A national mapping agency needs all-weather, day-and-night images of farmland, floods and coasts. Cloud hides these from cameras for months each year. It wants a radar satellite for Earth observation in a dawn-dusk orbit about 530 km high. The satellite comes with a trolley on which it is assembled, rolled through the hall and parked upright. One is built a year.

The satellite must turn and hold its pointing without spending propellant. On the ground and on the launcher, no single wrong command may set anything moving.

The builder is a spacecraft assembly works with a general metal shop. Its widest machine table is 1,220 mm, and tooling cannot be spread over more than one unit a year.

| Need | Target or limit |
|---|---|
| Radar | 5.4 GHz, two polarisations |
| Radar face in orbit | at least 5.4 x 1.9 m |
| Room on the launcher | 3.1 m diameter, 4.2 m above the joint |
| Launch mass | at most 2,100 kg, with 100 kg of hydrazine |
| Power in sunlight | 2,280 W, on a 70 V supply |
| Launch load | 6 g along the launcher, 2.5 g across; 20 g on single units under 20 kg |
| Stiffness | no equipment or radar panel below 45 Hz |
| Launcher joint | 937 mm clamp band: lips 945 mm across with 15 degree flanks, pilot 876 mm |
| Hall door | 5.5 m high |
| Rolling | stays upright under 0.1 g sideways |
| Cost of structure, mechanisms and trolley | at most 3 million euros |

---

**What the limits ask for**

The radar face is almost twice as wide as the launcher's room, so it must fold. Launch loads the folded satellite, orbit loads mainly the moving joints, and the hall adds a tall mass on wheels. I estimate the centre of mass 1.3 m above the launcher joint. At 2.5 g across, 1,710 kg then bends the joint with 1,710 x 24.5 x 1.3 = 54 kN m.

**Folding six metres of radar into a three-metre circle**

Three panels 1,980 mm wide make up the face. On three sides of a square body, the panels could not start nearer the axis than 990 mm. With their 170 mm depth, the corners would lie on a 3.05 m circle, before any hinge or latch. Stacking all three on one side would hang 420 kg of radar modules (12 x 35 kg) off the launcher's axis.

A triangular body lets the panels start 698 mm from the axis. The folded satellite then measures about 2.74 m over its latches. The rear panel is fixed and the two others swing 120 degrees.

A cylinder of 906 mm diameter runs up the middle, straight above the launcher joint. It holds the tank and wheels. Three webs and corner longerons tie it to the equipment panels, and a box on top carries the solar wings and sensors.

**Aluminium instead of carbon**

Carbon would be lighter, but its moulds would serve one satellite a year. The mass limit leaves room for metal, so cost decides. The cylinder is rolled 5052 sheet, 3 mm thick. At its foot, bending gives 54e6 / (3.14 x 453² x 3) = 28 MPa, and 6 g along the axis gives 12 MPa.

Equipment panels have 0.5 mm aluminium skins on a 25 mm core. The core is honeycomb where the heavy units and the wings sit, and cheaper foam elsewhere. Plates and skins are laser-cut, and box sections are sawn and welded. The antenna frames are drilled after welding, so weld distortion does not move the hinge and stud holes. The launcher rings are milled from plate, since 945 mm fits the table and a forging would need its own tooling.

**The radar face**

Each panel carries four tiles. A tile has 24 rows of 20 patches at 45.8 mm pitch, one wavelength along the feed line, so a row radiates in phase. Each tile has 48 bought transmit/receive modules. Its 5 mm aluminium plate is both ground plane and heat spreader. The patches are etched on 0.8 mm FR4 over 3 mm of foam. FR4 loses more at 5.4 GHz than a microwave laminate does, and that loss must be measured.

Twelve tiles may draw 5 A each at 70 V, or 4.2 kW. The wings cannot supply that, so two 35 Ah batteries cover imaging. They hold 4.9 kWh.

**Opening a 291 kg panel gently**

Springs are simple, but 10 N m over 120 degrees puts 21 J into a panel of about 400 kg m². Its far edge would arrive at about 0.65 m/s. A gear motor with a 160 to 1 strain wave reducer moves it at 1.1 deg/s instead.

Reaching that speed in one second takes 400 x 0.0192 = 8 N m, and pushing back the two latch bolts takes an estimated 6 N m. Cable stiffness is still to be measured. The reducer gives 40 N m, and 56 at peak. A 0.5 N m slip clutch protects it: 0.5 x 160 at 70% efficiency is 56 N m.

Each hinge turns in two 6204 bearings in 7075 brackets. A bolt with a 5 degree wedge closes behind a pin at the stop and takes up the play.

**Holding the panels through launch**

Each moving panel rests on its two hinges and two titanium studs. If the studs alone carried 6 g, each would take 291 x 58.9 / 2 = 8.6 kN, or 26 MPa on its 24 x 14 mm seat. The 30 degree cone turns that into 5.0 kN of lift, against 6 kN of preload. A 2.5 g pull outward adds 1.8 kN if the hinges take half of it. The studs therefore rely on the hinges for part of the 6 g too, and that sharing is to be tested. If one hinge took half of the 6 g load, 8.6 kN would push along its shaft. A 6204 at rest bears about 6.5 kN across its shaft but only about half of that along it, so both hinges must bear, and the two bearings in each must share. Matched pairs must replace the plain 6204s drawn.

Pyrotechnic pullers withdraw the pins. Friction on both sides of a pin is 2 x 0.15 x 6 = 1.8 kN, and the puller gives 8 kN.

**Solar wings**

Six panels of 380 W give 2,280 W at 75 V. Cells on the body would lack the area, so each wing folds three panels and a yoke flat against the upper box.

A motor on every hinge line would need eight drives. Torsion springs do the work, with 3.4 N m on each folded line. Rope loops keep the lines in step, and a damper at the root slows them. Four rods a wing hold the stack with 5 kN each. At 6 g, a 48 kg wing loads each with 0.7 kN.

The Sun-tracking drive is a stepper with 50 to 1 and 6 to 1 gearing. It gives 26 N m, while the wing's 10 kg m² about that axis needs well under 1 N m. The gearing is there to hold the wing without power.

**Turning and propulsion**

Four skewed reaction wheels store at least 50 N m s each at 4,500 rpm. At 20 g a rotor puts 1.9 kN on two bearings that bear 4.1 kN each at rest.

The titanium tank holds 146 litres. At 24 bar its 3 mm wall carries 2.4 x 327 / 6 = 131 MPa, against 275 at yield.

**The trolley**

Welded S235 box section is cheap and stiff. Three castors share the load on any floor, at 830 to 900 kg each. Four castors would rock. At 0.1 g sideways one rear castor briefly carries about 1.4 t. With polyurethane treads, twin wheels of this size are rated at 1,000 kg, so the wheels are nylon and each castor is rated at 1,600. They roll less softly. With the wheel swung inward, away from its beam, 1.4 t acts 120 mm from the beam and bends the castor's seat with about 60 MPa. For parking, four swing-out jacks widen the base. Each carries up to 6.6 kN on a 375 mm arm, which shears its 25 mm pin with about 22 MPa.

**Wiring that crosses moving joints**

Cables twist along the antenna hinge axis instead of bending across it. Wing power passes a slip ring. The coaxial trunks to the three panels have one length, with the spare laid in hairpins. The puller supply has its own relay, which needs the arming plug and both separation switches.

With that plug in, one command could otherwise spin a reaction wheel. Two more relays therefore feed the wheel drive unit and the mechanism boards, which run the hinge and solar motors. Each closes only on a command of its own and with both separation switches released. For tests on the trolley, a bridging plug stands in for the switches. It leaves the pullers' relay open, and it sits in the arming plug's socket, so it has to come out before launch.

**Building and reaching it**

The trolley and adapters come first, then the launcher ring, cylinder, tank and wheels. Side panels are equipped lying open and then closed. Their plugs are mated through two hatches in each. The upper box and wings follow. The fixed antenna panel goes on next and sets the hinge lines for the other two. Hinge shims are lapped at that point. A hooked probe frees the wing latches for refolding.

**Check against the brief**

- Radar: 5.4 GHz, two polarisations. Met by layout; gain and loss to be tested.
- Open face: met, 6.02 x 2.12 m.
- Launcher room: met, about 2.74 m across and 3.76 m high.
- Launch mass: the budget is 1,710 kg fuelled. My sum of all the parts, with the hydrazine, is nearer 1,860 kg. Both meet 2,100 kg, but the budget is at risk until weighing.
- Hydrazine: met, 100 kg in 146 litres.
- Power: missed by about 150 W. At 75 V the cells give 30.4 A, which is only 2,130 W on the 70 V supply. Strings of at least 408 W a panel must be bought.
- Launch loads: the metal sections worked above hold, with 28 + 12 = 40 MPa at the cylinder's foot and 26 on the stud seats, against about 65 beside a weld. At 20 g the 19 kg receiver pulls each of its six M5 screws with 0.6 kN, of about 8. Inserts in foam, the hinge bearings and the whole are to be tested.
- Stiffness: estimated at 55 Hz for the heaviest equipment panel and just over 50 Hz for a tile; to be tested. A whole radar panel on its hinges and studs is not worked out yet, and must be before its frame is built.
- Launcher joint: shape met, strength missed until the launcher's operator agrees to pull its band to 40 kN, and to be tested. At 25 kN, and if its flanks slid freely, the band would press with 290 kN, or 99 N/mm, against 79 N/mm from bending, or 86 at 1,860 kg. At a friction of 0.1 it would be 157 / (2 x tan 20.7°) = 208 kN, or 71 N/mm, and the lips would gap on one side. With the same friction, 40 kN gives 113 N/mm. A pull of that size, 11 mm out from the neck, bends a lip's 9.6 mm root with 6 x 113 x 11 / 9.6² = 81 MPa. Softened by the weld beside it, the 6061 still bears about 115. The trolley's band is bought for 40 kN and drawn to it by two M12 screws of class 12.9, so the joint can be tested at that tension. Beside the 86 from bending, this leaves room for about 4 g of pull along the launcher, and whether the launcher ever pulls harder must be checked too.
- Door: met, 4.99 m on the jacks.
- Rolling: tips at about 0.15 g, from an estimated centre of mass 1.9 m up; to be tested. At 0.1 g sideways one rear castor briefly carries about 1.4 t. Its rating of 1.6 t leaves room for an error in that height.
- Pointing without propellant: wheels fitted; turning rate to be tested. Three magnetic torquers unload the wheels; whether they outweigh the orbit's disturbances is still to be worked out.
- Wrong commands: met for the pullers, by plug, switches and relay. Met for the reaction wheels, the thruster valves and the hinge and solar motors, by switches and supply relays: on the launcher the relays cannot close, and with the bridging plug in, a relay and a motor still take one command each.
- Machine table: met for the rings. Missed for the side skins (1,700 x 2,033 mm), wing skins (1,620 x 1,270 mm), deck skins and their foam cores, and cylinder sheet, which must be spliced from strips unless the buyer allows cutting outside.
- Cost: not costed, so the 3 million euros stay open until parts and hours are priced. Sheet aluminium, foam cores, rings from plate and bought electronics serve it.

Weak spots remain. Each mechanism board has a single controller, so a motor's spare winding does not cover a failed board. One separation switch that sticks would leave pullers, wheels and motors without supply, and also the magnetic torquers and thruster valves, which the wheel drive unit feeds. Each board needs a second controller and each switch a second one in parallel; neither is in the model yet. Aluminium frames grow with heat, so the open face's flatness must be measured. The wing springs suit weightlessness, so ground tests need the satellite laid over and the wing hung from a rail.

**The launcher's band holds it back**

The model that follows has the trolley's band, but not the one that flies. The operator has to confirm 40 kN for that band, and the greatest pull along the launcher, before the satellite is released for launch.

design.py (build123d, millimetres) builds the pieces and their assembly, and ends with product, the parts list, where each made piece names the folder of its shop programs. Its other words: bodies: what moves as one, the first standing still; joins: how the copies of a body hold; joints: a tree, each at 0 in the pose drawn; flexible: thin and springy; stops: copies that meet at the end of a range; couples: gears, screws, belts and cables; followers: pushed along until they touch; springs: their two ends; cables: drawn only; order: each copy with the way it comes from, and how far; show: about six seconds of the product at work; yearly: how many are made in a year; spec: the ratings, loads, sizes and flows of such a product; drives: what moves each axis; tolerances: datums, sizes and fits that matter, by piece. Part 1 of 6:

FILE: design.py
import collections
import contextlib
import itertools
import math
import random

from build123d import *


UP = (Align.CENTER, Align.CENTER, Align.MIN)
DOWN = (Align.CENTER, Align.CENTER, Align.MAX)
sin, cos, tan = (lambda a, f=f: f(math.radians(a)) for f in (math.sin, math.cos, math.tan))


def circle_of(radius, count, start=0):
    return [(radius * cos(start + 360 * k / count), radius * sin(start + 360 * k / count)) for k in range(count)]


def corners(x, y):
    return [(-x, -y), (x, -y), (x, y), (-x, y)]


# Threads: pitch, clearance hole, socket head's diameter, key
THREAD = {3: (0.5, 3.4, 5.5, 2.5), 4: (0.7, 4.5, 7, 3), 5: (0.8, 5.5, 8.5, 4), 6: (1, 6.6, 10, 5), 8: (1.25, 9, 13, 6), 10: (1.5, 11, 16, 8), 12: (1.75, 13.5, 18, 10), 16: (2, 17.5, 24, 14), 20: (2.5, 22, 30, 17)}
NUT = {10: (16, 8.4), 12: (18, 10.8), 16: (24, 14.8), 20: (30, 18)}  # across flats, height
BEARING = {"7004": (20, 42, 12, 27), "6005": (25, 47, 12, 32), "6204": (20, 47, 14, 28.6)}  # bore, outside, width, inner ring's outside
CIRCLIP = {20: 19, 25: 23.9}  # DIN 471 grooves, 1.3 wide
CLINCH_D = 8.7  # the shank of an M6 clinch nut
BOND, TIGHT = 0.2, 0.02  # on the diameter: the gap of a bonded seat, the grip of a bearing seat
EDGE_BREAK, SKIN_BREAK = 0.4, 0.2  # the chamfers on cut edges of plates and of skins

# Trolley
POST, POST_WALL, POST_R, POST_AT, POST_LOW = 140, 6, 30, 670, 135
BEAM, BEAM_WALL, BEAM_R, FRAME_TOP = 120, 5, 10, 360
BEAM_LENGTH = 2 * POST_AT - POST
PIVOT_AT, PIVOT_D, EAR_R = 765, 25, 55  # outrigger pins, on the diagonals
CORNER_T, LUG_T, STRAP_T, STRAP_H, STRAP_LEG = 8, 12, 6, 80, 110
LEG_W, LEG_T, LEG_SLOPE, LEG_TOP_R = 200, 100, 38, 450
RING_LOW, RING_T, RING_H, RING_R, RING_IN, RING_SHELL_R = 700, 10, 48, 545, 360, 460
RIBS, RIB_T, SHELL_T = 16, 8, 6
OUTRIGGER, OUTRIGGER_TURN, UPRIGHT, BAR, STRUT_SLOPE = 375, 39, 50, 40, 30
UPRIGHT_H, BAR_Z, STRUT_Z = FRAME_TOP - POST_LOW - 1, 27, 196
NUT_BLOCK, JACK_D, JACK_PITCH, JACK_LOW, JACK_TOP, JACK_STUB = 60, 36, 3, 42, 322, 18
JACK_CAP_T, JACK_CAP_HOLES = 4, corners(22, 22)
FOOT_D, FOOT_WEB, PAD, PAD_T, PAD_TURN, HANDWHEEL_D = 110, 19, 200, 8, 20, 165
LEVELLER_Y, REAR_CASTOR_Y = -280, 400
CASTOR_PLATE_W, CASTOR_PLATE_L, CASTOR_PLATE_T, CASTOR_TOP = 220, 170, 10, 243
CASTOR_HOLES = [(x, y) for x in (-80, 80) for y in (-60, 60)]
CASTOR_D, CASTOR_AXLE, CASTOR_TRAIL, CASTOR_FLANGE = 160, 133, 35, 8
LOAD_PLATE_W, LOAD_PLATE_H, LOAD_PLATE_Z, LOAD_PLATE_HOLES = 140, 76, 311, corners(63, 31)
HANDLE_X, HANDLE_Y, HANDLE_D, HANDLE_LOW, HANDLE_H, HANDLE_R = 320, -560, 22, 585, 85, 45
BEARER, BEARER_X, BEARER_HOOK = 50, (-205, 95), 80
BALLAST_W, BALLAST_L, BALLAST_T, BALLAST_X = 480, 1220, 20, -35
BALLAST_TOOLING = [(0, -270), (0, 270)]  # under the ring; they hold the plate on the machine
TOW_D, TOW_GRIP, TOW_SHAFT, TOW_AT = 36, 380, 900, (-85, -430)

# Ground adapters
FLANGE_R, FLANGE_IN, FLANGE_T, DRUM_R = 590, 430, 12, 480
LOWER_H, UPPER_H, CROWN_R, CROWN_IN = 270, 116, 520, 390
ACCESS_D, ACCESS_Z, BOLT_R, RIM_SCREW_R = 90, 150, 520, 570
CROWN_BOLT_R, WASHER_T, DATA_PLATE_W, DATA_PLATE_H, DATA_PLATE_Z, DATA_PLATE_ANGLE = 500, 2, 96, 60, 1105, -67.5
LOWER_Z = RING_LOW + 2 * RING_T + RING_H
UPPER_Z = LOWER_Z + LOWER_H + 2 * FLANGE_T
CROWN_Z = UPPER_Z + UPPER_H + 2 * FLANGE_T

# 937 mm clamp-band interface: two lips of 945 with 15 degree flanks, on a pilot of 876
LIP_R, LIP_T, LIP_SLOPE, NECK_R, NECK_FILLET, PILOT_R, PILOT_H, PILOT_PLAY = 472.5, 5.7, 15, 458, 6, 438, 4, 0.15
LAUNCH_T, LAUNCH_IN, LAUNCH_BOLT_R, LAUNCH_BOLTS = 20, 790, 420, 12
BAND_R, BAND_IN, BAND_H, BAND_GAP, BAND_LUG, BAND_BOLT_R, SWITCH_R = 485, 465, 26, 8, 22, 499, 412
SEAT_Z = CROWN_Z + FLANGE_T + LAUNCH_T - PILOT_H  # the satellite stands here

HOOP_T, HOOP_H = 8, 60
CYLINDER_R, CYLINDER_T, SEAT_R = 453, 3, 0.05
ARC_GAP, DECK_ROOM = 8, 3  # rings are laid against the rolled cylinder in arcs, and decks pass over it with room to spare
SKIN, CORE = 0.5, 25
PANEL = CORE + 2 * SKIN
INSERT_D, POST_INSERT_D, TIE_INSERT_D = 18, 22, 28
SIDE_R, CORNER_R, SIDE_W = 610, 1040, 1700  # the prism's faces and cut corners, from the axis
DECK_LOW, DECK_TOP, DECK_RING_R, DECK_RING_T = 1335, 3420, 495, 10
LONGERON_T, LONGERON_REACH, WEB_T, WEB_FLANGE = 5, 740, 3, 30
CLEAT, CLEAT_T, CLEAT_L, CLEAT_U = 40, 8, 1400, (-650, -220, 220, 650)
EDGE_U, EDGE_Z = 825, (1500, 2070, 2450, 3100)  # a side panel's screws along the longerons
TIE_Z, TIE_T, TIE_R, TIE_ARC, TIE_LOBE, TIE_U = (1850, 2850), 12, 498, 55, (80, 255), (-235, -160, 160, 235)
HOLD_U, HOLD_Z, HOLD_SCREW, CORNER_BLOCK_H = 790, (1800, 2760), 30, 90  # the antenna's posts
HATCH_W, HATCH_H, HATCH_Z = 400, 180, (1980, 3240)
HARNESS_Z, HARNESS_D, EXIT_U, EXIT_D = 2150, 80, 700, 40
LINE_Z, LINE_ANGLES = 1440, (56, 124, 236, 304)
UNIT_U, UNIT_Z, UNIT_W, UNIT_H = 480, (1800, 2850), 310, 410
UNIT_RAIL_X, UNIT_RAIL_W = UNIT_W / 2 - 11, 18
UNIT_HOLES = [(s * UNIT_RAIL_X, t * (UNIT_H / 2 - 11)) for s in (-1, 1) for t in (-1, 0, 1)]
HEAT_PIPE_X, HEAT_PIPE_L, SIDE_MIRROR_U, SIDE_MIRROR_W, SIDE_MIRROR_TILE = 70, 1800, 500, 320, 80  # 2.5 m2 of radiator shed 500 W at 20 C
SMALL_Z, SMALL_W, SMALL_H = (1700, 3050), 210, 130
SMALL_HOLES = corners(SMALL_W / 2 - 8, SMALL_H / 2 - 20)
TORQUER_Z, TORQUER_L, TORQUER_FEET, TORQUER_TILT = 2450, 660, 220, 35  # on three faces the rods stand square to each other
THRUSTER_R, THRUSTER_ANGLES, THRUSTER_EARS = 540, (50, 62, 118, 130, 230, 242, 298, 310), 32
THRUSTER_CANT = 18  # the pairs splay, for torque about all three axes; the middle one aims at the centre of mass with the antenna open
TANK_R, TANK_T, TANK_Z, GIRTH_R, GIRTH_T, TANK_BOLT_R, TANK_PORT = 330, 3, 1780, 372, 8, 356, 24  # 146 litres at 24 bar
GIRTH_IN, VANE_W, VANE_T, VANE_GAP, TRAP_R = 318, 40, 1, 1, 35
LATCH_VALVE_X, SERVICE_R, SERVICE_ANGLES, SOCKET_ANGLES = 180, 800, (37, 143), {"Umbilical socket": 23, "Arming plug": 157}
WHEEL_DECK_Z, WHEEL_DECK_T, WHEEL_AT, WHEEL_TILT = 3400, 10, 230, 35
DECK_RIB_AT, DECK_RIB_L, DECK_RIB_H, DECK_RIB_T, LEDGE_T, LEDGE_ANGLES = 90, 716, 100, 6, 20, (17, 30, 60, 73)
LEDGE_IN, LEDGE_BOLT_R, WHEEL_DECK_R, TOP_RING_IN = 376, 391, 405, 410  # the tank passes the ledge, and the wheel deck the top ring
STAND_W, STAND_T, STAND_SLOPE, STAND_FOOT, STAND_LOW = 150, 8, 250, 45, 60
CHEEK_T, CHEEK_HOLE = 3, (-38, 66)
WHEEL_R, WHEEL_BASE_T, WHEEL_H, FLY_R, FLY_RIM, FLY_Z, FLY_H = 145, 8, 96, 135, 24, 26, 50
WHEEL_HOLES, TRIM_ANGLES, TRIM_Z = corners(70, 55), range(0, 360, 45), (FLY_Z + 9, FLY_Z + FLY_H - 9)
BOARD_W, BOARD_H, BOARD_T, BOARD_Z, CASE_W, CASE_H, CASE_WALL, LID_H = 150, 100, 1.6, 9, 176, 34, 4, 24
PLUGS = {"supply": (-66, -33), "arming": (-52, -38), "hinge motor": (-36, -38), "solar drive": (-18, -35), "pin pullers": (40, -38), "potentiometers": (12, 42), "latch switches": (32, 42), "data bus": (-22, 42)}  # pin 1
BOARD_HOLES, LID_HOLES = [(s * (BOARD_W / 2 - 5), t * (BOARD_H / 2 - 5)) for s in (-1, 0, 1) for t in (-1, 1)], corners(CASE_W / 2 - 5, SMALL_H / 2 - 5)

# Cuboid
CUBOID_X, CUBOID_Y, FLOOR_Z, ROOF_Z = 482, 580, 3935, 4630
WALL_LOW, WALL_TOP, WALL_Y = 3880, 4815, 590
WALL_SCREW_PITCH, TOP_RING_BOLT_R = 350, 425

# Radar antenna: three panels; u runs across a panel, y outward
ANTENNA_W, ANTENNA_LOW, ANTENNA_TOP, FRAME_BACK = 1980, 1295, 3420, 698
HINGE_U, ANTENNA_SWING = 1010, 120
FRAME_DEEP, FRAME_BAR, FRAME_WALL, RAIL_WALL, FRAME_R = 160, 50, 5, 6, 8
RIB_W, RIB_DEEP, MIDDLE_DEEP, BACK_RAIL, RIB_WALL, TILE_RIB_T = 80, 60, 120, 80, 4, 10
TILE_W, TILE_H, TILE_T, TILE_U, TILE_Z = 985, 1055, 5, 497, 530
TILE_SCREW_U, TILE_SCREW_Z, TILE_SCREW_PITCH, HEAD_ROOM = 475, 510, 340, 11
SPACER_T, LAMINATE_T, COVER_T, BORDER_H = 3, 0.8, 0.5, 138
WAVELENGTH, LINE_PERMITTIVITY = 55.5, 1.47  # 5.4 GHz, on a line of FEED_W over laminate and foam, under the cover
PATCH_PITCH = round(WAVELENGTH / math.sqrt(LINE_PERMITTIVITY), 1)  # one wavelength of line, so that a row radiates in phase
ROWS, PATCHES, ROW_PITCH, PATCH_W, FEED_W, COMB_Y = 24, 20, 40, 20, 4, 18
PROBE_X, PROBE_D, PROBE_JACKET_D = -round(PATCH_PITCH / 4, 1), 0.9, 3.6  # stubs of 50 ohm semi-rigid cable, size 141; a quarter wave off the middle
PROBE_HOLE, PROBE_SLOT = 6, (1.1, 3.1)  # room for a millimetre of scatter along the bank
BANK_L, BANK_T = ROWS * ROW_PITCH, 3
RADIO_X, RADIO_W, CONTROL_X, CONTROL_W, TILE_UNIT_X = 46, 344, -290, 260, 335
DIVIDER_W, DIVIDER_H, DIVIDER_T = 160, 64, 24
# Antenna hinges, drives, latches and hold-downs
BRACKET_H, FIXED_LUG_H, LUG_GAP, LUG_R, LUG_ROOM = 60, 34, 2, 50, 76
BRACKET_HOLES = [(x, y) for x in (-190, -95) for y in (142, 195)]
BRACKET_DOWELS, LATCH_DOWELS = [(-190, 168), (-95, 168)], [(-90, -42), (-90, -3)]
SHAFT_D, SHAFT_BOLT_R, TANG_W, TANG_L, DRIVE_BOLT_R, DRIVE_R = 20, 19, 12, 14, 42.5, 49
DRIVE_PILOT_D, DOG_PILOT_D, DRIVE_PILOT_H, TANG_PLAY = 42, 36, 3, 0.25
OUTPUT_Z, REDUCER_Z, MOTOR_Z, REDUCER_D, REDUCER_RATIO = -16, -35, -70, 74, 160
LATCH_U, LATCH_Y, LATCH_H, LATCH_PIN_D = 55, 207, 22, 12  # the pin, from the hinge axis with the antenna open
LATCH_HOLES, COVER_HOLES, BOLT_STOP_Y = [(-90, -60), (-90, 15), (-125, -22)], [(30, -32), (30, -70)], -40
BOLT_W, BOLT_T, BOLT_BACK, BOLT_TIP, BOLT_WEDGE, BOLT_STROKE, SPRING_SEAT = 18, 10, -50, 11, 5, 20, -88
POST_H, POST_D, POST_FLANGE_D, POST_FLANGE_T, POST_PIN_Z, POST_NOSE, STUD_D = 62, 64, 104, 10, 32, 18, 24
POST_DOWEL_R, STUD_COLLAR_R, STUD_DOWEL_R, STUD_SPIGOT_L, STUD_EYE_D, STUD_BLOCK, STUD_BLOCK_L = 42, 30, 24, 14, 11, 71, 90
CUP_THREAD, CUP_PITCH, CUP_LOW, CUP_TOP, CUP_HEAD_D, CUP_FLATS, CONE_R, CONE_H, CONE_ANGLE = 42, 1.5, 50, 80, 56, 50, 15, 8, 30

# Solar wings; the left one is the right one turned half round
WING_W, WING_LOW, WING_TOP, WING_T, WING_PITCH, YOKE_X = 1620, 3660, 4930, 20, 40, 544
DRIVE_Z, ROOT_Y, YOKE_SWING = 4315, 110, 90
FORK_W, FORK_L, FORK_T, FORK_EDGE, KNUCKLE_R, KNUCKLE_GAP = 26, 84, 32, 34, 17, 1.1
WING_PIN_D, WING_PIN_HEAD, WING_PIN_END, SPRING_HOLE = 10, 12, -58, (18, 24)
HINGE_FLOAT = 2  # one hinge of each long line slides so far either way on its pin, which takes up 55 K between two panels
DETENT_R, FORK_DETENT, KNUCKLE_DETENT, PULLEY_SCREW = 12, (210, 150), (120, 60), (0, -12)  # angles of a lug's latch pin and of its hole for the other lug's
COIL_R, COIL_WIRE, COIL_TURNS, COIL_PITCH, COIL_TOP, COIL_LEG_Z, COIL_WIND, LEG_BEND = 14, 2.5, 11, 2.7, -19, -4, 250, 4
PULLEY_D, PULLEY_PITCH_R, PULLEY_Z, ROPE_D, ROPE_GAP, GUIDE_T = 45, 19, 22, 2, 5, 12
SHEATH_D, SHEATH_GAP, SHEATH_Z, DAMPER_SCREWS = 4.5, 34, 4165, (-15, 15)
YOKE_BAR, YOKE_KNEE, YOKE_SPREAD, YOKE_POST = 40, 90, 735, 420
CLIP_Z, GUIDE_Z = (3979, 4293, 4612), (3875, 4720)
SNUBBER_D, SNUBBERS = 20, [(-750, 4890), (750, 4890)]
CELL_PITCH, CELL_COUNT, CELL_GAP = (82, 62), (19, 20), 2
STACK_HOLDS = [(y, z) for z in (3975, 4545) for y in (-520, 520)]
BLOCK_W, BLOCK_H, BLOCK_HOLES, BUSH_D, BUSH_BORE, ROD_TIP_X, ROD_PIN_X, ROD_END_X = 72, 66, corners(28, 25), 62, 49, 535, 547, 726
CUP_D, CUP_DEEP, WING_STROKE, DISC_STACK_H = 59, 6, 28, 18.3
ROD_D, ROD_BORE, PULLER_PIN, PULLER_NOSE, PULLER_THREAD = 14, 19, 8, 14, (16, 1.5)
RELEASE_EXITS, CABLE_HOLE = [(y, z) for z in (4020, 4560) for y in (-440, 440)], 20
# Solar drives
NOSE_D, NOSE_L, DRIVE_D, DRIVE_FLANGE_T, DRIVE_HOLES, CASE_DEPTH = 71.8, 28, 204, 10, circle_of(95, 6, 30), 36
CASE_BORE, CASE_PILOT_H, STEPPER_PILOT_D, NOSE_SEAT_PLAY = 174, 3, 22, 0.02
SPINDLE_D, SPINDLE_BORE, SPINDLE_END, SPINDLE_FACE, ROOT_BOLTS, ROOT_PLATE_T = 25, 14, -50, 38, circle_of(26, 4, 45), 8
MODULE, WHEEL_TEETH, PINION_TEETH, BACKLASH, GEAR_Z, GEAR_W, KEY_W, KEY_L = 1, 120, 20, 0.05, -30, 10, 6, 14

# Blankets: stitched layers stretched over a crinkled pad
FILM_T, HEM = 1, 6
MIRROR_Z, MIRROR_STRIPS, MIRROR_TILE = (4552, 4628), ((-285, -122), (-102, 55), (80, 285)), 40
PATCH_X, PATCH_LEFT_Z, PATCH_RIGHT_Z, CONE_PATCH_W = -85, 4248, 4412, 150
BARREL_BOX, NAVIGATION_BOX, MAGNETOMETER_BOX = (-394, -131, 3968, 4218, 100), (-386, -210, 4277, 4425, 120), (28, 171, 4305, 4390, 100)  # x, x, z, z, depth
BARREL_AT, BARREL_REACH, BARREL_COVER_D, STAR_COVER_D, COVER_H = (-246, 4071), 180, 218, 196, 30
CONE_D, CONE_TIP_D, CONE_L = 125, 64, 220
FRONT_SENSORS = {"Navigation antenna": (-262, 4094), "Navigation amplifier": (-298, 4351), "Magnetometer": (100, 4347), "Command antenna": (-10, 4481), "Sun sensor left": (-370, 4566), "Sun sensor right": (370, 4566)}
SENSOR_FEET = [(-45, 0), (45, 0)]
EARTH_AT = FRONT_SENSORS["Navigation antenna"]  # on the rear wall, which faces the Earth with the radar
EARTH_AERIALS = {"Earth telemetry antenna": FRONT_SENSORS["Navigation amplifier"], "Earth command antenna": FRONT_SENSORS["Command antenna"]}  # on the rear wall too
DOME_AT, DOME_D, DOME_FLANGE, DOME_HOLES = (200, 4092), 250, 224, corners(100, 100)  # the data antenna, beside it
SUN_W, SUN_Z, SUN_PROW, SUN_CHEEK = 195, (4528, 4614), 220, 165
HUMPS, HUMP_H, HUMP_W, HUMP_AT = [(-295, -300), (135, -300)], 210, 430, -64
HUMP_X, HUMP_Y = ((-140, 0), (-118, 0.6), (-75, 0.93), (0, 1), (60, 0.97), (120, 0.74), (200, 0.42), (272, 0)), ((-270, 0), (-190, 0.5), (-90, 0.95), (0, 1), (90, 0.95), (190, 0.5), (270, 0))
NECK_Z, COLLAR_TOP = (3432, 3878), 3918
STRAP_W, MIRROR_STRAPS = 20, ((-112, 4590, 0), (67, 4590, 0), (10, 4595, 55))  # x, z, lean
HOOD_TOP, HOOD_T, HOOD_WALL, HOOD_NOSE, HOOD_CHEEK, HOOD_BACK, HOOD_TURN = 3790, 3, 5, (84, -922), 210, -420, 20
STAR_Z, SNOUT_L, BARREL_D = 3547, 260, 174
HOOD_HOLES, HOOD_CABLE, STAR_HOLES = [(-150, -620), (150, -620), (-60, -850), (60, -850)], (80, -600), corners(72, 72)
MARK_W, MARK_H, MARK_X, TARGET_D = 64, 32, 28, 10
LIFT_W, LIFT_H = 80, 62
LIFT_T, LIFT_LAP = 20, 100
RADIATOR_W, RADIATOR_Z, BOSS_Z = 148, (2109, 3252), 3183
SHELF_Z, SHELF_W, SHELF_DEEP, SHELF_T, SKIRT_TOP, GAP_BLANKET_W = 1990, 112, 150, 5, 1479, 196
SHELF_SCREWS = [(x, z) for x in (-45, 45) for z in (1900, 1960)]
MAST_CABLE = (35, 1862)
MAST_Y, MAST_H, MAST_D, MAST_CUP_D, MAST_HOLES = -1140, 338, 34, 80, [(-32, 0), (32, 0)]
MAST_FOOT_T, MAST_SLEEVE_D = 6, 8
MAST_ARM = ((2, 127), (42, 170), (52, 212), (84, 246))

# ---------------------------------------------------------------- features that many pieces share


def clear(thread):
    return THREAD[thread][1]


def outline(*points, plane=Plane.XY):
    """A closed outline through the points; a third number rounds that corner."""
    with BuildSketch(plane) as sketch:
        area = sum(a[0] * b[1] - a[1] * b[0] for a, b in zip(points, points[1:] + points[:1]))
        Polygon(*[p[:2] for p in (points if area > 0 else points[::-1])], align=None)
        for x, y, radius in (p for p in points if len(p) == 3):
            fillet(sketch.vertices().sort_by_distance((x, y, 0))[0], radius)
    return sketch.sketch


def oblong(width, height, radius=0):
    return outline(*[(*p, radius) if radius else p for p in corners(width / 2, height / 2)])


def disc(radius):
    with BuildSketch() as sketch:
        Circle(radius)
    return sketch.sketch


def plate(shape, thickness, *holes):
    """A flat piece on z = 0. Holes are (diameter, places)."""
    with BuildPart() as part:
        with BuildSketch():
            add(shape)
            for diameter, places in holes:
                with Locations(*places):
                    Circle(diameter / 2, mode=Mode.SUBTRACT)
        extrude(amount=thickness)
    return part.part


def annulus(outer, inner, thickness, *holes):
    return plate(disc(outer), thickness, (2 * inner, [(0, 0)]), *holes)


def flange_ring(outer, inner, thickness, *holes, open_holes=False):
    """A ring of plate that hands meet: both rims are broken on both faces, and so are holes that no screw covers."""
    with BuildPart() as ring:
        add(annulus(outer, inner, thickness, *holes))
        chamfer(ring.edges().filter_by(GeomType.CIRCLE).filter_by(lambda edge: open_holes or edge.radius > inner - 1), EDGE_BREAK)
    return ring.part


def open_skin(sheet, underside=False):
    """A skin whose edge lies open: the outline is broken on the face that looks away from the core."""
    with BuildPart() as skin:
        add(sheet)
        chamfer(skin.faces().sort_by(Axis.Z)[0 if underside else -1].outer_wire().edges(), SKIN_BREAK)
    return skin.part


def arc_of(ring, quarter):
    """Half or a quarter of a ring; the gaps between such arcs take up the rolled cylinder's error in girth."""
    with BuildPart() as arc:
        add(ring)
        for plane in (Plane.ZX, Plane.YZ)[: 1 + quarter]:
            split(bisect_by=plane.offset(ARC_GAP / 2), keep=Keep.TOP)
    return arc.part


def turned(*points):
    """A round piece about z, from its half section (radius, z)."""
    with BuildPart() as part:
        revolve(outline(*points, plane=Plane.XZ), Axis.Z)
    return part.part


def shell(radius, thickness, height, *holes):
    """A rolled drum on z = 0. Holes are (diameter, z, angles)."""
    with BuildPart() as part:
        Cylinder(radius, height, align=UP)
        Cylinder(radius - thickness, height, align=UP, mode=Mode.SUBTRACT)
        for diameter, z, angles in holes:
            with Locations(*[Rot(0, 0, a) * Pos(radius - thickness, 0, z) * Rot(0, 90, 0) for a in angles]):
                Cylinder(diameter / 2, 10 * thickness, mode=Mode.SUBTRACT)
    return part.part


def tube(width, height, wall, radius, length, start=0, end=0):
    """Box section along z from 0; the ends are mitred across the width."""
    with BuildPart() as part:
        with BuildSketch(Plane.XY.offset(-2 * width)):
            RectangleRounded(width, height, radius)
            RectangleRounded(width - 2 * wall, height - 2 * wall, radius - wall, mode=Mode.SUBTRACT)
        extrude(amount=length + 4 * width)
        split(bisect_by=Plane((0, 0, 0), z_dir=(-sin(start), 0, cos(start))), keep=Keep.TOP)
        split(bisect_by=Plane((0, 0, length), z_dir=(-sin(end), 0, cos(end))), keep=Keep.BOTTOM)
    return part.part


def broken_ends(sawn):
    """A mitred tube too long to tumble: both ends are chamfered along its two cheeks."""
    with BuildPart() as part:
        add(sawn)
        for side, end in itertools.product((0, -1), repeat=2):
            flat, cut = sawn.faces().filter_by(Axis.Y).sort_by(Axis.Y)[side], sawn.faces().sort_by(Axis.Z)[end]
            root = flat.edges().sort_by(Axis.Z)[end].center() - flat.normal_at() * EDGE_BREAK
            split(bisect_by=Plane(root, z_dir=flat.normal_at() + cut.normal_at()), keep=Keep.BOTTOM)
    return part.part


def angle_bar(leg, wall, length):
    with BuildPart() as part:
        extrude(outline((0, 0), (leg, 0), (leg, wall), (wall, wall), (wall, leg), (0, leg)), amount=length)
    return part.part


def folded(points, thickness, radius):
    """The section of a bent sheet: the points run along its outer face, turning left at each bend."""
    ways = [(Vector(*b) - Vector(*a)).normalized() for a, b in zip(points, points[1:])]
    normals = [Vector(-w.Y, w.X) for w in ways]
    pairs = zip(normals[:1] + normals, normals + normals[-1:])
    inner = [tuple(Vector(*p) + (m + n) * (thickness / (1 + m.dot(n))))[:2] for p, (m, n) in zip(points, pairs)]
    rounded = lambda line, r: [line[0], *[(*p, r) for p in line[1:-1]], line[-1]]
    return outline(*rounded(points, radius + thickness), *rounded(inner, radius)[::-1])


def at(origin, z=(0, 0, 1), x=None):
    """The place whose z axis, and x axis if it matters, point those ways."""
    return Plane(origin, x_dir=x, z_dir=z).location


def bore(diameter, depth, *places):
    """Flat-bottomed holes, down each place's z axis."""
    with Locations(*places):
        Cylinder(diameter / 2, depth, align=DOWN, mode=Mode.SUBTRACT)


def tapped(thread, depth, *places):
    """Blind tapped holes, with the core drilled three pitches deeper."""
    pitch = THREAD[thread][0]
    bore(thread, depth, *places)
    bore(round(thread - pitch + 0.01, 1), depth + 3 * pitch, *places)


def on(z, points):
    return [Pos(x, y, z) for x, y in points]


def under(z, points):
    return [Pos(x, y, z) * Rot(180, 0, 0) for x, y in points]


# ---------------------------------------------------------------- standard parts


def make_screw(thread, length):
    """ISO 4762."""
    head, key = THREAD[thread][2] / 2, THREAD[thread][3]
    edge, tip = thread / 10, min(0.6, 0.12 * thread)
    with BuildPart() as screw:
        add(turned((0, -length), (thread / 2 - tip, -length), (thread / 2, tip - length), (thread / 2, 0), (head, 0), (head, thread - edge), (head - edge, thread), (0, thread)))
        with BuildSketch(Plane.XY.offset(thread)):
            RegularPolygon(key / 2, 6, major_radius=False)
        extrude(amount=-0.55 * thread, mode=Mode.SUBTRACT)
    return screw.part


def make_button_screw(length):
    """ISO 7380, M5."""
    with BuildPart() as screw:
        add(turned((0, -length), (1.9, -length), (2.5, 0.6 - length), (2.5, 0), (4.75, 0), (4.75, 0.4), (4.3, 1.1), (1.9, 2.75), (0, 2.75)))
        with BuildSketch(Plane.XY.offset(2.75)):
            RegularPolygon(1.5, 6, major_radius=False)
        extrude(amount=-1.6, mode=Mode.SUBTRACT)
    return screw.part


def make_nut(thread, thin=False):
    """ISO 4032, or ISO 4035 if thin."""
    flats, height = NUT[thread]
    with BuildPart() as nut:
        with BuildSketch():
            RegularPolygon(flats / 2, 6, major_radius=False)
            Circle(thread / 2, mode=Mode.SUBTRACT)
        extrude(amount=thread / 2 if thin else height)
    return nut.part


def make_clinch_nut():
    """M6."""
    return turned((3, -0.9), (CLINCH_D / 2, -0.9), (CLINCH_D / 2, 0), (5.5, 0), (5.5, 4), (3, 4))


def make_set_screw(thread, length):
    """ISO 4026."""
    with BuildPart() as screw:
        add(turned((0, -length), (thread / 2 - 0.5, -length), (thread / 2, 0.5 - length), (thread / 2, 0), (0, 0)))
        with BuildSketch():
            RegularPolygon(thread / 4, 6, major_radius=False)
        extrude(amount=-0.575 * thread, mode=Mode.SUBTRACT)
    return screw.part


def make_dowel(diameter, length):
    r, lead = diameter / 2, diameter / 10
    return turned((0, 0), (r - lead, 0), (r, lead), (r, length - lead), (r - lead, length), (0, length))


def make_inner_ring(size):
    d, _, width, shoulder = BEARING[size]
    return turned((d / 2 + 0.3, 0), (shoulder / 2, 0), (shoulder / 2, width), (d / 2 + 0.3, width), (d / 2, width - 0.3), (d / 2, 0.3))


def make_outer_ring(size):
    _, d, width, shoulder = BEARING[size]
    r, seal = d / 2, shoulder / 2 + 0.1
    return turned((seal, 0), (r - 0.3, 0), (r, 0.3), (r, width - 0.3), (r - 0.3, width), (seal, width))


def make_circlip(shaft):
    """DIN 471, sprung into its groove."""
    inner = CIRCLIP[shaft] / 2
    with BuildPart() as ring:
        with BuildSketch():
            with Locations((0, 0.6)):
                Circle(inner + 2.4)
            with Locations((0, -inner - 1)):
                RectangleRounded(12, 6, 1)
            Circle(inner, mode=Mode.SUBTRACT)
            Rectangle(4, 2 * inner, align=(Align.CENTER, Align.MAX), mode=Mode.SUBTRACT)
            with Locations((-4, -inner - 1.8), (4, -inner - 1.8)):
                Circle(1, mode=Mode.SUBTRACT)
        extrude(amount=1.2)
    return ring.part


# ---------------------------------------------------------------- trolley

PIVOT_R = PIVOT_AT * math.sqrt(2)
LEG_LENGTH = (RING_LOW - FRAME_TOP - CORNER_T) / sin(LEG_SLOPE)
STRUT_LENGTH = (STRUT_Z - BAR_Z - UPRIGHT / 2) / sin(STRUT_SLOPE)
BAR_LENGTH = OUTRIGGER - UPRIGHT / 2 - NUT_BLOCK / 2
RIB_ANGLES = [(k + 0.5) * 360 / RIBS for k in range(RIBS)]
LOWER_BOLTS, UPPER_BOLTS, RIM_SCREWS = circle_of(BOLT_R, 8, 22.5), circle_of(BOLT_R, 8), circle_of(RIM_SCREW_R, RIBS)
TOOLING_D, TOOLING_HOLES, CORNER_VENTS = 8, circle_of(444, 4), [(-165, -35), (-165, 35)]  # inside the shell and the legs, which they vent; steel plates are held by them on the machine
LAUNCH_HOLES, CROWN_BOLTS = circle_of(LAUNCH_BOLT_R, LAUNCH_BOLTS, 15), circle_of(CROWN_BOLT_R, 8)


def make_trolley_post():
    return tube(POST, POST, POST_WALL, POST_R, FRAME_TOP - POST_LOW)


def make_trolley_beam():
    return tube(BEAM, BEAM, BEAM_WALL, BEAM_R, BEAM_LENGTH)


def make_front_beam():
    with BuildPart() as beam:
        add(make_trolley_beam())
        bore(3, BEAM_WALL, *[at((LOAD_PLATE_Z - FRAME_TOP + BEAM / 2 + up, -BEAM / 2, BEAM_LENGTH / 2 + x), (0, -1, 0)) for x, up in LOAD_PLATE_HOLES])
    return beam.part


def make_trolley_leg():
    return tube(LEG_T, LEG_W, BEAM_WALL, BEAM_R, LEG_LENGTH, LEG_SLOPE - 90, LEG_SLOPE - 90)


def eared(back, shoulder, half):
    """A plate along a diagonal that ends in an ear round the outrigger's pin."""
    with BuildSketch() as sketch:
        add(outline((-back, -half), (-shoulder, -half), (0, -EAR_R), (0, EAR_R), (-shoulder, half), (-back, half)))
        Circle(EAR_R)
    return sketch.sketch


def make_corner_plate():
    with BuildPart() as corner:
        add(plate(eared(300, 115, LEG_W / 2 + 10), CORNER_T, (PIVOT_D + 0.2, [(0, 0)]), (TOOLING_D, CORNER_VENTS)))
        chamfer([edge for face in corner.faces().filter_by(Plane.XY) for edge in face.outer_wire().edges()], EDGE_BREAK)
    return corner.part


def make_lower_lug():
    return plate(eared(150, 115, 100), LUG_T, (PIVOT_D + 0.2, [(0, 0)]))


def make_lug_strap():
    with BuildPart() as strap:
        extrude(folded([(STRAP_T, -STRAP_LEG), (STRAP_T, STRAP_T), (-STRAP_LEG, STRAP_T)], STRAP_T, POST_R), amount=STRAP_H)
    return strap.part


def make_ring_base():
    return flange_ring(RING_R, RING_IN, RING_T, (TOOLING_D, TOOLING_HOLES))


def make_ring_shell():
    return shell(RING_SHELL_R, SHELL_T, RING_H)


def make_ring_top():
    return flange_ring(RING_R + 10, FLANGE_IN, RING_T, (clear(20), LOWER_BOLTS), (TOOLING_D, TOOLING_HOLES))


def make_ring_rib():
    return plate(outline((RING_SHELL_R, 0), (RING_R - 3, 0), (RING_R - 3, RING_H), (RING_SHELL_R, RING_H)), RIB_T)


def make_handle_tab():
    reach = (-HANDLE_Y - HANDLE_X) / math.sqrt(2) - LEG_W / 2
    return plate(outline((-28, -reach), (28, -reach), (22, 22, 15), (-22, 22, 15)), RIB_T)


def make_push_handle():
    with BuildPart() as handle:
        with BuildLine(Plane.XZ):
            FilletPolyline((-HANDLE_X, 0), (-HANDLE_X, HANDLE_H), (HANDLE_X, HANDLE_H), (HANDLE_X, 0), radius=HANDLE_R)
        with BuildSketch(Plane.XY):
            with Locations((-HANDLE_X, 0)):
                Circle(HANDLE_D / 2)
                Circle(HANDLE_D / 2 - 2, mode=Mode.SUBTRACT)
        sweep()
    return handle.part


def make_castor_plate():
    x, y = CASTOR_PLATE_W / 2, CASTOR_PLATE_L / 2
    return plate(outline((-x, y), (-x, -y, 20), (x, -y, 20), (x, y)), CASTOR_PLATE_T, (clear(12), CASTOR_HOLES))


def make_castor_gusset():
    return plate(outline((0, 0), (CASTOR_PLATE_L - 25, 0), (CASTOR_PLATE_L - 25, 20), (30, 72), (0, 72)), RIB_T)


def make_castor_boss():
    return annulus(35, 30, 45)


def make_castor_top():
    with BuildPart() as top:
        extrude(oblong(200, 160, 12), amount=-CASTOR_FLANGE)
        Cylinder(45, 22, align=DOWN)
        Cylinder(12, 34, align=DOWN)
        with Locations((0, 0, -34)):
            Cylinder(20, 5, align=DOWN)  # the king pin's head
        bore(14, CASTOR_FLANGE, *on(0, CASTOR_HOLES))
    return top.part


def make_castor_fork():
    with BuildPart() as fork:
        with Locations((0, 10, -22.3)):
            Box(160, 110, 11.4, align=DOWN)
        for x in (-80, 72):
            extrude(outline((-45, -30), (65, -30), (CASTOR_TRAIL + 22, -CASTOR_AXLE - 20, 12), (CASTOR_TRAIL - 22, -CASTOR_AXLE - 20, 12), plane=Plane.YZ.offset(x)), amount=8)
        with Locations(at((0, CASTOR_TRAIL, -CASTOR_AXLE), (1, 0, 0))):
            Cylinder(10, 196)
        for s in (-1, 1):
            with BuildSketch(Plane((s * 80, CASTOR_TRAIL, -CASTOR_AXLE), z_dir=(s, 0, 0))):
                RegularPolygon(15, 6, major_radius=False)
            extrude(amount=12)  # the axle's nuts
        extrude(outline((-40, -24), (-62, -24), (-92, -70), (-92, -78), (-80, -78), (-56, -34), (-40, -33), plane=Plane.YZ.offset(15)), amount=45)  # the brake's pedal
        bore(24.4, 40, Pos(0, 0, 0))
    return fork.part


def make_castor_wheels():
    r = CASTOR_D / 2
    half = [(10.1, 71.5), (25, 71.5), (25, 62), (r - 18, 62), (r - 18, 68), (r, 68, 10), (r, 12, 10), (25, 12)]
    with BuildPart() as wheels:
        with Locations(at((0, CASTOR_TRAIL, -CASTOR_AXLE), (1, 0, 0))):
            add(turned(*half, *[(p[0], -p[1], *p[2:]) for p in half[::-1]]))
    return wheels.part


def make_outrigger_upright():
    return plate(oblong(UPRIGHT, UPRIGHT, 6), UPRIGHT_H, (PIVOT_D, [(0, 0)]))


def make_outrigger_bar():
    return tube(UPRIGHT, BAR, 4, 6, BAR_LENGTH)


def make_outrigger_strut():
    return broken_ends(tube(BAR, BAR, 4, 6, STRUT_LENGTH, -STRUT_SLOPE, 90 - STRUT_SLOPE))


def make_jack_nut():
    with BuildPart() as nut:
        add(plate(oblong(NUT_BLOCK, NUT_BLOCK, 4), NUT_BLOCK, (JACK_D, [(0, 0)])))
        tapped(4, 9, *on(NUT_BLOCK, JACK_CAP_HOLES))
    return nut.part


def make_jack_cap():
    """Keeps the grease in the nut."""
    return plate(oblong(NUT_BLOCK - 1, NUT_BLOCK - 1, 4), JACK_CAP_T, (JACK_D + 1, [(0, 0)]), (clear(4), JACK_CAP_HOLES))


def make_jack_screw():
    r, stub, toe, groove, clip = JACK_D / 2, JACK_STUB / 2 - 0.02, 9.95, CIRCLIP[20] / 2, JACK_LOW - FOOT_WEB - 0.3
    with BuildPart() as screw:
        add(turned((0, clip - 6), (toe - 1, clip - 6), (toe, clip - 5), (toe, clip - 1.3), (groove, clip - 1.3), (groove, clip), (toe, clip), (toe, JACK_LOW), (r - 2, JACK_LOW), (r, JACK_LOW + 2), (r, JACK_TOP - 2), (r - 2, JACK_TOP), (stub, JACK_TOP), (stub, JACK_TOP + 27), (stub - 1, JACK_TOP + 28), (0, JACK_TOP + 28)))
        bore(5, 40, at((20, 0, JACK_TOP + 10), (1, 0, 0)))
    return screw.part


def make_jack_foot():
    h = JACK_LOW - PAD_T
    return turned((18, 0), (FOOT_D / 2 - 1, 0), (FOOT_D / 2, 1), (FOOT_D / 2, 10), (28, h), (10.6, h), (10, h - 0.6), (10, h - FOOT_WEB), (18, h - FOOT_WEB))


def make_jack_pad():
    return plate(oblong(PAD, PAD, 4), PAD_T)


def make_handwheel():
    with BuildPart() as wheel:
        Cylinder(21, 28, align=UP)
        with Locations((0, 0, 32)):
            Torus(HANDWHEEL_D / 2 - 10, 10)
        for turn in (60, 180, 300):
            with Locations(Rot(0, 0, turn) * at((14, 0, 18), (cos(13), 0, sin(13)))):
                Cylinder(7, 60, align=UP)
        bore(JACK_STUB, 40, Pos(0, 0, 40))
        bore(5, 44, at((22, 0, 10), (1, 0, 0)))
    return wheel.part


def make_outrigger_pin():
    r, groove, low = PIVOT_D / 2 - 0.1, CIRCLIP[PIVOT_D] / 2, POST_LOW - LUG_T - FRAME_TOP - CORNER_T - 0.5
    return turned((0, low - 6), (r - 1, low - 6), (r, low - 5), (r, low - 1.3), (groove, low - 1.3), (groove, low), (r, low), (r, 0), (25, 0), (25, 12), (22, 15), (0, 15))


def make_bearer():
    return tube(BEARER, BEARER, 4, 6, 2 * POST_AT + BEAM)


def make_bearer_hook():
    return plate(oblong(BEARER, BEARER_HOOK, 2), RIB_T)


def make_stacked_plate():
    with BuildPart() as stacked:
        add(plate(oblong(BALLAST_W, BALLAST_L, 5), BALLAST_T, (20, [(x, y) for x in (-190, 0, 190) for y in range(-540, 541, 180)])))
        chamfer(stacked.faces().filter_by(Plane.XY).edges(), EDGE_BREAK)
        bore(TOOLING_D, BALLAST_T, *on(BALLAST_T, BALLAST_TOOLING))
        tapped(12, 22, *[at((0, s * BALLAST_L / 2, BALLAST_T / 2), (0, s, 0)) for s in (-1, 1)])  # for lifting eyes
    return stacked.part


def make_load_plate():
    return plate(oblong(LOAD_PLATE_W, LOAD_PLATE_H, 4), 1, (clear(3), LOAD_PLATE_HOLES))


def make_tow_bar(length):
    return tube(TOW_D, TOW_D, 3, 8, length)


# ---------------------------------------------------------------- ground adapters


def make_lower_adapter_foot():
    return flange_ring(FLANGE_R, FLANGE_IN, FLANGE_T, (clear(20), LOWER_BOLTS), (12, RIM_SCREWS), open_holes=True)


def make_lower_adapter_drum():
    return shell(DRUM_R, SHELL_T, LOWER_H, (ACCESS_D, ACCESS_Z, [22.5 + 45 * k for k in range(8)]))


def make_lower_adapter_rib():
    return plate(outline((DRUM_R, 0), (FLANGE_R - 5, 0), (FLANGE_R - 5, LOWER_H), (DRUM_R, LOWER_H)), RIB_T)


def make_lower_adapter_top():
    return flange_ring(FLANGE_R, FLANGE_IN, FLANGE_T, (clear(16), UPPER_BOLTS), (10, RIM_SCREWS), open_holes=True)


def make_upper_adapter_foot():
    return flange_ring(FLANGE_R, FLANGE_IN, FLANGE_T, (clear(16), UPPER_BOLTS), (12, RIM_SCREWS))


def make_upper_adapter_drum():
    return shell(DRUM_R, SHELL_T, UPPER_H)


def make_upper_adapter_rib():
    return plate(outline((DRUM_R, 0), (FLANGE_R - 5, 0), (FLANGE_R - 5, 45), (CROWN_R - 3, UPPER_H), (DRUM_R, UPPER_H)), RIB_T)


def make_upper_adapter_top():
    return flange_ring(CROWN_R, CROWN_IN, FLANGE_T, (clear(16), CROWN_BOLTS))


def make_data_plate():
    """Rolled to the drum; it starts at +x."""
    with BuildPart() as data:
        revolve(outline((DRUM_R, 0), (DRUM_R + 1, 0), (DRUM_R + 1, DATA_PLATE_H), (DRUM_R, DATA_PLATE_H), plane=Plane.XZ), Axis.Z, math.degrees(DATA_PLATE_W / DRUM_R))
    return data.part


def make_adapter_plate():
    return flange_ring(CROWN_R, CROWN_IN, FLANGE_T, (16, CROWN_BOLTS), (10, LAUNCH_HOLES))


def flank(radius):
    """How far a lip's flank is from the separation plane."""
    return LIP_T + (LIP_R - radius) * tan(LIP_SLOPE)


def make_adapter_ring():
    """The launcher's half of the interface; z = 0 is the separation plane."""
    low, pilot = PILOT_H - LAUNCH_T, PILOT_R - PILOT_PLAY
    with BuildPart() as ring:
        add(turned((LAUNCH_IN / 2, low), (NECK_R, low), (NECK_R, -flank(NECK_R), NECK_FILLET), (LIP_R, -LIP_T), (LIP_R, 0), (pilot, 0), (pilot, PILOT_H - 1), (pilot - 1, PILOT_H), (LAUNCH_IN / 2, PILOT_H)))
        bore(clear(10), LAUNCH_T, *on(PILOT_H, LAUNCH_HOLES))
    return ring.part


def make_clamp_band():
    """One half. Two screws of class 12.9 draw the halves to 40 kN, which wedges the lips together with 330 kN at a friction of 0.1; the launcher's band has bolt cutters there."""
    root, half = LIP_R + 2.5, BAND_H / 2
    with BuildPart() as band:
        add(turned((BAND_IN, -half), (BAND_R, -half), (BAND_R, half), (BAND_IN, half), (BAND_IN, flank(BAND_IN)), (root, flank(root)), (root, -flank(root)), (BAND_IN, -flank(BAND_IN))))
        split(bisect_by=Plane.ZX.offset(BAND_GAP / 2), keep=Keep.TOP)
        for s in (-1, 1):
            with Locations((s * (BAND_BOLT_R - 3), (BAND_GAP + BAND_LUG) / 2)):
                Box(34, BAND_LUG, BAND_H)
            bore(clear(12), BAND_LUG, at((s * BAND_BOLT_R, BAND_GAP / 2, 0), (0, -1, 0)))
    return band.part


# ---------------------------------------------------------------- bus structure

ROOT3 = math.sqrt(3)
PRISM_LOW, PRISM_TOP = DECK_LOW + PANEL, DECK_TOP - PANEL
PRISM_H, PRISM_MID = PRISM_TOP - PRISM_LOW, (PRISM_TOP + PRISM_LOW) / 2
INSIDE_R, CYLINDER_LOW = SIDE_R - PANEL, SEAT_Z + LAUNCH_T
CLEAT_Z = (PRISM_LOW + 24, PRISM_TOP - 24)
POST_PLACES = [(u, z) for u in (-HOLD_U, HOLD_U) for z in HOLD_Z]
POST_HOLES = corners(HOLD_SCREW, HOLD_SCREW)
POST_SCREWS = [(u + du, z + dz) for u, z in POST_PLACES for du, dz in POST_HOLES]
POST_DOWELS = [(0, -POST_DOWEL_R), (0, POST_DOWEL_R)]
CLEAT_SCREWS = [(u, z) for u in CLEAT_U for z in CLEAT_Z]
EDGE_SCREWS, TIE_SCREWS = [(u, z) for u in (-EDGE_U, EDGE_U) for z in EDGE_Z], [(u, z) for u in TIE_U for z in TIE_Z]
UNIT_PLACES = [(u, z) for z in UNIT_Z for u in (-UNIT_U, UNIT_U)]
UNIT_RAILS = [(u + s * UNIT_RAIL_X, z) for u, z in UNIT_PLACES for s in (-1, 1)]
HEAT_PIPES = [(u + x, PRISM_MID) for u, x in corners(UNIT_U, HEAT_PIPE_X)]
TORQUER_HOLES = [(s * TORQUER_FEET, t * 30) for s in (-1, 1) for t in (-1, 1)]
THRUSTER_HOLES = [(0, -THRUSTER_EARS), (0, THRUSTER_EARS)]
THRUSTER_PLACES = [Rot(0, 0, a) * Pos(THRUSTER_R, 0) for a in THRUSTER_ANGLES]
SERVICE_PLACES = [Rot(0, 0, a) * Pos(SERVICE_R, 0) for a in SERVICE_ANGLES]
SOCKET_PLACES = {name: Rot(0, 0, a) * Pos(SERVICE_R, 0) for name, a in SOCKET_ANGLES.items()}
LEDGE_HOLES = [hole for a in LEDGE_ANGLES for hole in circle_of(LEDGE_BOLT_R, 4, a)]
TOP_RING_HOLES, TANK_HOLES = circle_of(TOP_RING_BOLT_R, 8, 22.5), circle_of(TANK_BOLT_R, 8, 22.5)
STAND_RUN = STAND_SLOPE * cos(WHEEL_TILT)
STAND_HOLES = [(s * (STAND_RUN / 2 - 28), y) for s in (-1, 1) for y in (-62, 0, 62)]

def spread(places, points):
    """Where the points of a hole pattern fall at each of the places."""
    return [tuple((place * Pos(*point)).position)[:2] for place in places for point in points]


def hexagon(side, corner):
    """The prism's outline, with its faces and its cut corners that far from the axis."""
    half = (2 * corner - side) / ROOT3
    return outline(*spread([Rot(0, 0, a) for a in (0, 120, 240)], [(half, side), (-half, side)]))


def sandwiches():
    """For each panel: outline, tapped M5 inserts, plain M8 inserts, openings."""
    axis = [(0, 0)]
    middle = (2 * (CYLINDER_R + DECK_ROOM), axis)
    fittings = THRUSTER_PLACES + SERVICE_PLACES + list(SOCKET_PLACES.values())
    inner_x, wall_h = CUBOID_X - PANEL, ROOF_Z - FLOOR_Z - 2 * PANEL
    hatches = [Pos(0, z) * oblong(HATCH_W, HATCH_H, 40) for z in HATCH_Z]  # the plugs are mated through these; the blanket shuts them
    units = spread([Pos(0, z) for z in SMALL_Z], SMALL_HOLES) + spread([Pos(0, TORQUER_Z) * Rot(0, 0, TORQUER_TILT)], TORQUER_HOLES)
    front = [hole for name, place in FRONT_SENSORS.items() for hole in spread([Pos(*place)], SENSOR_FEET)] + spread([Pos(*DOME_AT)], DOME_HOLES)
    return {
        "Side": (Pos(0, PRISM_MID) * oblong(SIDE_W, PRISM_H) - hatches, units, CLEAT_SCREWS, [(EXIT_D, [(-EXIT_U, HARNESS_Z), (EXIT_U, HARNESS_Z)])]),
        "Bottom deck": (hexagon(SIDE_R, CORNER_R), spread(fittings, THRUSTER_HOLES), [], [middle, (40, spread(fittings, axis))]),
        "Top deck": (hexagon(SIDE_R, CORNER_R) - [Rot(0, 0, a) * Pos(0, -CORNER_R) * oblong(LIFT_W + 2, 2 * (LONGERON_T + LIFT_T + 1)) for a in (0, 120, 240)], HOOD_HOLES, [], [middle, (EXIT_D, [HOOD_CABLE])]),
        "Floor": (oblong(2 * inner_x, 2 * CUBOID_Y), [], TOP_RING_HOLES, [(2 * HARNESS_D, axis)]),
        "Roof": (oblong(2 * inner_x, 2 * CUBOID_Y), spread([Pos(*p) for p in HUMPS], SENSOR_FEET), [], [(CABLE_HOLE, HUMPS)]),
        "End wall": (Pos(0, (FLOOR_Z + ROOF_Z) / 2) * oblong(2 * inner_x, wall_h), front, [], [(CABLE_HOLE, [*FRONT_SENSORS.values(), DOME_AT])]),
        "Wing wall": (Pos(0, (WALL_LOW + WALL_TOP) / 2) * oblong(2 * WALL_Y, WALL_TOP - WALL_LOW), spread([Pos(0, DRIVE_Z)], DRIVE_HOLES) + spread([Pos(*p) for p in STACK_HOLDS], BLOCK_HOLES),
                      [(y, z) for y in (-WALL_SCREW_Y, WALL_SCREW_Y) for z in WALL_SCREW_Z], [(NOSE_D + 0.4, [(0, DRIVE_Z)]), (CABLE_HOLE, RELEASE_EXITS)]),
    }


WALL_SCREW_Y, WALL_SCREW_Z = CUBOID_Y - PANEL - 24, [(FLOOR_Z + ROOF_Z + s * WALL_SCREW_PITCH) / 2 for s in (-1, 1)]


def make_skin(panel):
    shape, small, large, openings = sandwiches()[panel]
    if panel == "Side":
        small, large = small + spread([Pos(*p) for p in UNIT_PLACES], UNIT_HOLES), large + POST_SCREWS + spread([Pos(*p) for p in POST_PLACES], POST_DOWELS)
        openings = openings + [(clear(6), EDGE_SCREWS + TIE_SCREWS)]
    return plate(shape, SKIN, *[h for h in ((clear(5), small), (clear(8), large)) if h[1]], *openings)


def make_bottom_deck_skin():
    return open_skin(make_skin("Bottom deck"), underside=True)


def make_wing_wall_skin():
    return open_skin(make_skin("Wing wall"))


def make_core(panel):
    shape, small, large, openings = sandwiches()[panel]
    with BuildPart() as core:
        add(plate(shape, CORE, *[h for h in ((INSERT_D + BOND, small), (POST_INSERT_D + BOND, large)) if h[1]], *openings))
        if panel == "Side":
            with BuildSketch():
                with Locations(*POST_PLACES):
                    Circle((POST_FLANGE_D + BOND) / 2)
                with Locations(*EDGE_SCREWS, *TIE_SCREWS):
                    Circle((TIE_INSERT_D + BOND) / 2)
                with Locations(*UNIT_RAILS):
                    Rectangle(UNIT_RAIL_W + BOND, UNIT_H + 2)  # foaming glue fills the room at the rails' ends
                with Locations(*HEAT_PIPES):
                    Rectangle(CORE + BOND, HEAT_PIPE_L + BOND)
            extrude(amount=CORE, mode=Mode.SUBTRACT)
    return core.part


def make_post_pad():
    """Solid metal between the skins, under an antenna post."""
    return annulus(POST_FLANGE_D / 2, 24, CORE, (clear(8), POST_HOLES), (8, POST_DOWELS))


def make_unit_rail():
    """Bonded between the skins, under one row of a large unit's screws. Along z; the unit is at +y."""
    with BuildPart() as rail:
        Box(UNIT_RAIL_W, CORE, UNIT_H, align=UP)
        tapped(5, 14, *[at((0, CORE / 2, UNIT_H / 2 + y), (0, 1, 0)) for x, y in UNIT_HOLES if x > 0])
    return rail.part


def make_heat_pipe():
    """Its flanges are bonded to both skins, and take a unit's heat across the core and along the radiator."""
    with BuildPart() as pipe:
        with BuildSketch():
            with Locations((0, 0.6 - CORE / 2), (0, CORE / 2 - 0.6)):
                Rectangle(CORE, 1.2)
            Rectangle(3, CORE)
            Circle(6.5)
        extrude(amount=HEAT_PIPE_L / 2, both=True)
    return pipe.part


def make_insert(diameter, hole):
    """A spool with a groove that keys it into the potting."""
    r, waist = diameter / 2, diameter / 2 - 1.5
    return turned((hole / 2, 0), (r, 0), (r, 10), (waist, 10), (waist, CORE - 10), (r, CORE - 10), (r, CORE), (hole / 2, CORE))


def make_launcher_ring():
    """The launcher's springs push on its face."""
    return turned((PILOT_R, 0), (LIP_R, 0), (LIP_R, LIP_T), (NECK_R, flank(NECK_R), NECK_FILLET), (NECK_R, LAUNCH_T), (PILOT_R, LAUNCH_T))


def make_launcher_hoop():
    """Rolled to the cylinder's measured girth; the cylinder's open end gives to it."""
    return shell(CYLINDER_R - CYLINDER_T - BOND / 2, HOOP_T, HOOP_H)


def make_separation_switch():
    """Hangs from the thruster beam; its plunger is drawn pushed in by the adapter ring."""
    reach = LAUNCH_T + HOOP_H - PILOT_H
    with BuildPart() as switch:
        add(turned((0, 0), (10, 0), (10, reach - 10), (4, reach - 10), (4, reach), (0, reach)))
        add(plate(oblong(30, 2 * THRUSTER_EARS + 16, 8), 4, (clear(5), THRUSTER_HOLES)))
    return switch.part


def make_central_cylinder():
    return shell(CYLINDER_R, CYLINDER_T, FLOOR_Z - DECK_RING_T - CYLINDER_LOW, (HARNESS_D, HARNESS_Z - CYLINDER_LOW, (90, 210, 330)), (CABLE_HOLE, LINE_Z - CYLINDER_LOW, LINE_ANGLES))


def make_deck_ring():
    with BuildPart() as ring:
        add(arc_of(annulus(DECK_RING_R, CYLINDER_R + SEAT_R, DECK_RING_T), False))
        chamfer(ring.faces().filter_by(Plane.XY).edges(), EDGE_BREAK)
    return ring.part


def make_top_ring():
    """Welded on the cylinder's end."""
    return annulus(CYLINDER_R, TOP_RING_IN, DECK_RING_T, (8, TOP_RING_HOLES))


def flange_places(points, y, lift=0):
    """Where the side panels' screws meet the two flanges of the front longeron."""
    return [Rot(0, 0, 240 if u > 0 else 120) * at((u, y, z + lift), (0, 1, 0)) for u, z in points]


def make_longeron():
    """Closes the front corner; its flanges lie inside the two side panels."""
    left, right = Rot(0, 0, 120), Rot(0, 0, 240)
    heel = (2 * CORNER_R - INSIDE_R) / ROOT3
    points = spread([left], [(-LONGERON_REACH, INSIDE_R), (-heel, INSIDE_R)]) + spread([right], [(heel, INSIDE_R), (LONGERON_REACH, INSIDE_R)])
    with BuildPart() as longeron:
        extrude(folded(points, LONGERON_T, 8), amount=PRISM_H)
        bore(clear(8), LONGERON_T, *flange_places(POST_SCREWS, INSIDE_R, -PRISM_LOW))
        bore(CLINCH_D, LONGERON_T, *flange_places(EDGE_SCREWS, INSIDE_R, -PRISM_LOW))
        bore(CABLE_HOLE, LONGERON_T, at((MAST_CABLE[0], -CORNER_R, MAST_CABLE[1] - PRISM_LOW), (0, -1, 0)))
        bore(5, LONGERON_T, *[at((x, -CORNER_R, z - PRISM_LOW), (0, -1, 0)) for x, z in SHELF_SCREWS])
    return longeron.part


def make_corner_block():
    """Welded into a longeron's corner, to its flange and its web; it takes an antenna post's screws and their moment. The flange lies on y = 0, with the post on the y axis."""
    face, web = INSIDE_R - LONGERON_T, CORNER_R - LONGERON_T
    on_web = lambda out, off=0: ((web - off) * cos(30) - out * sin(30) - HOLD_U, (web - off) * sin(30) + out * cos(30) - face)
    toe, heel = LONGERON_REACH + 5 - HOLD_U, (web - face * sin(30)) / cos(30) - HOLD_U
    section = outline((toe, 0), (heel - 6, 0), (heel + 6 * sin(30), -6 * cos(30)), on_web(WEB_FLANGE / 2 + 8), on_web(WEB_FLANGE / 2 + 8, 12), (toe, -24))
    with BuildPart() as block:
        extrude(section, amount=CORNER_BLOCK_H / 2, both=True)
        tapped(8, 17, *[at((du, 0, dz), (0, 1, 0)) for du, dz in POST_HOLES])
    return block.part


def make_shear_web():
    x, near, far = WEB_FLANGE / 2, -CYLINDER_R - 0.1, LONGERON_T - CORNER_R
    with BuildPart() as web:
        extrude(folded([(x, near), (-x, near), (-x, far), (x, far)], WEB_T, 4), amount=PRISM_H)
        bore(220, WEB_T, *[at((-x, (near + far) / 2, HARNESS_Z - PRISM_LOW + dz), (-1, 0, 0)) for dz in (-450, 0, 450, 900)])
    return web.part
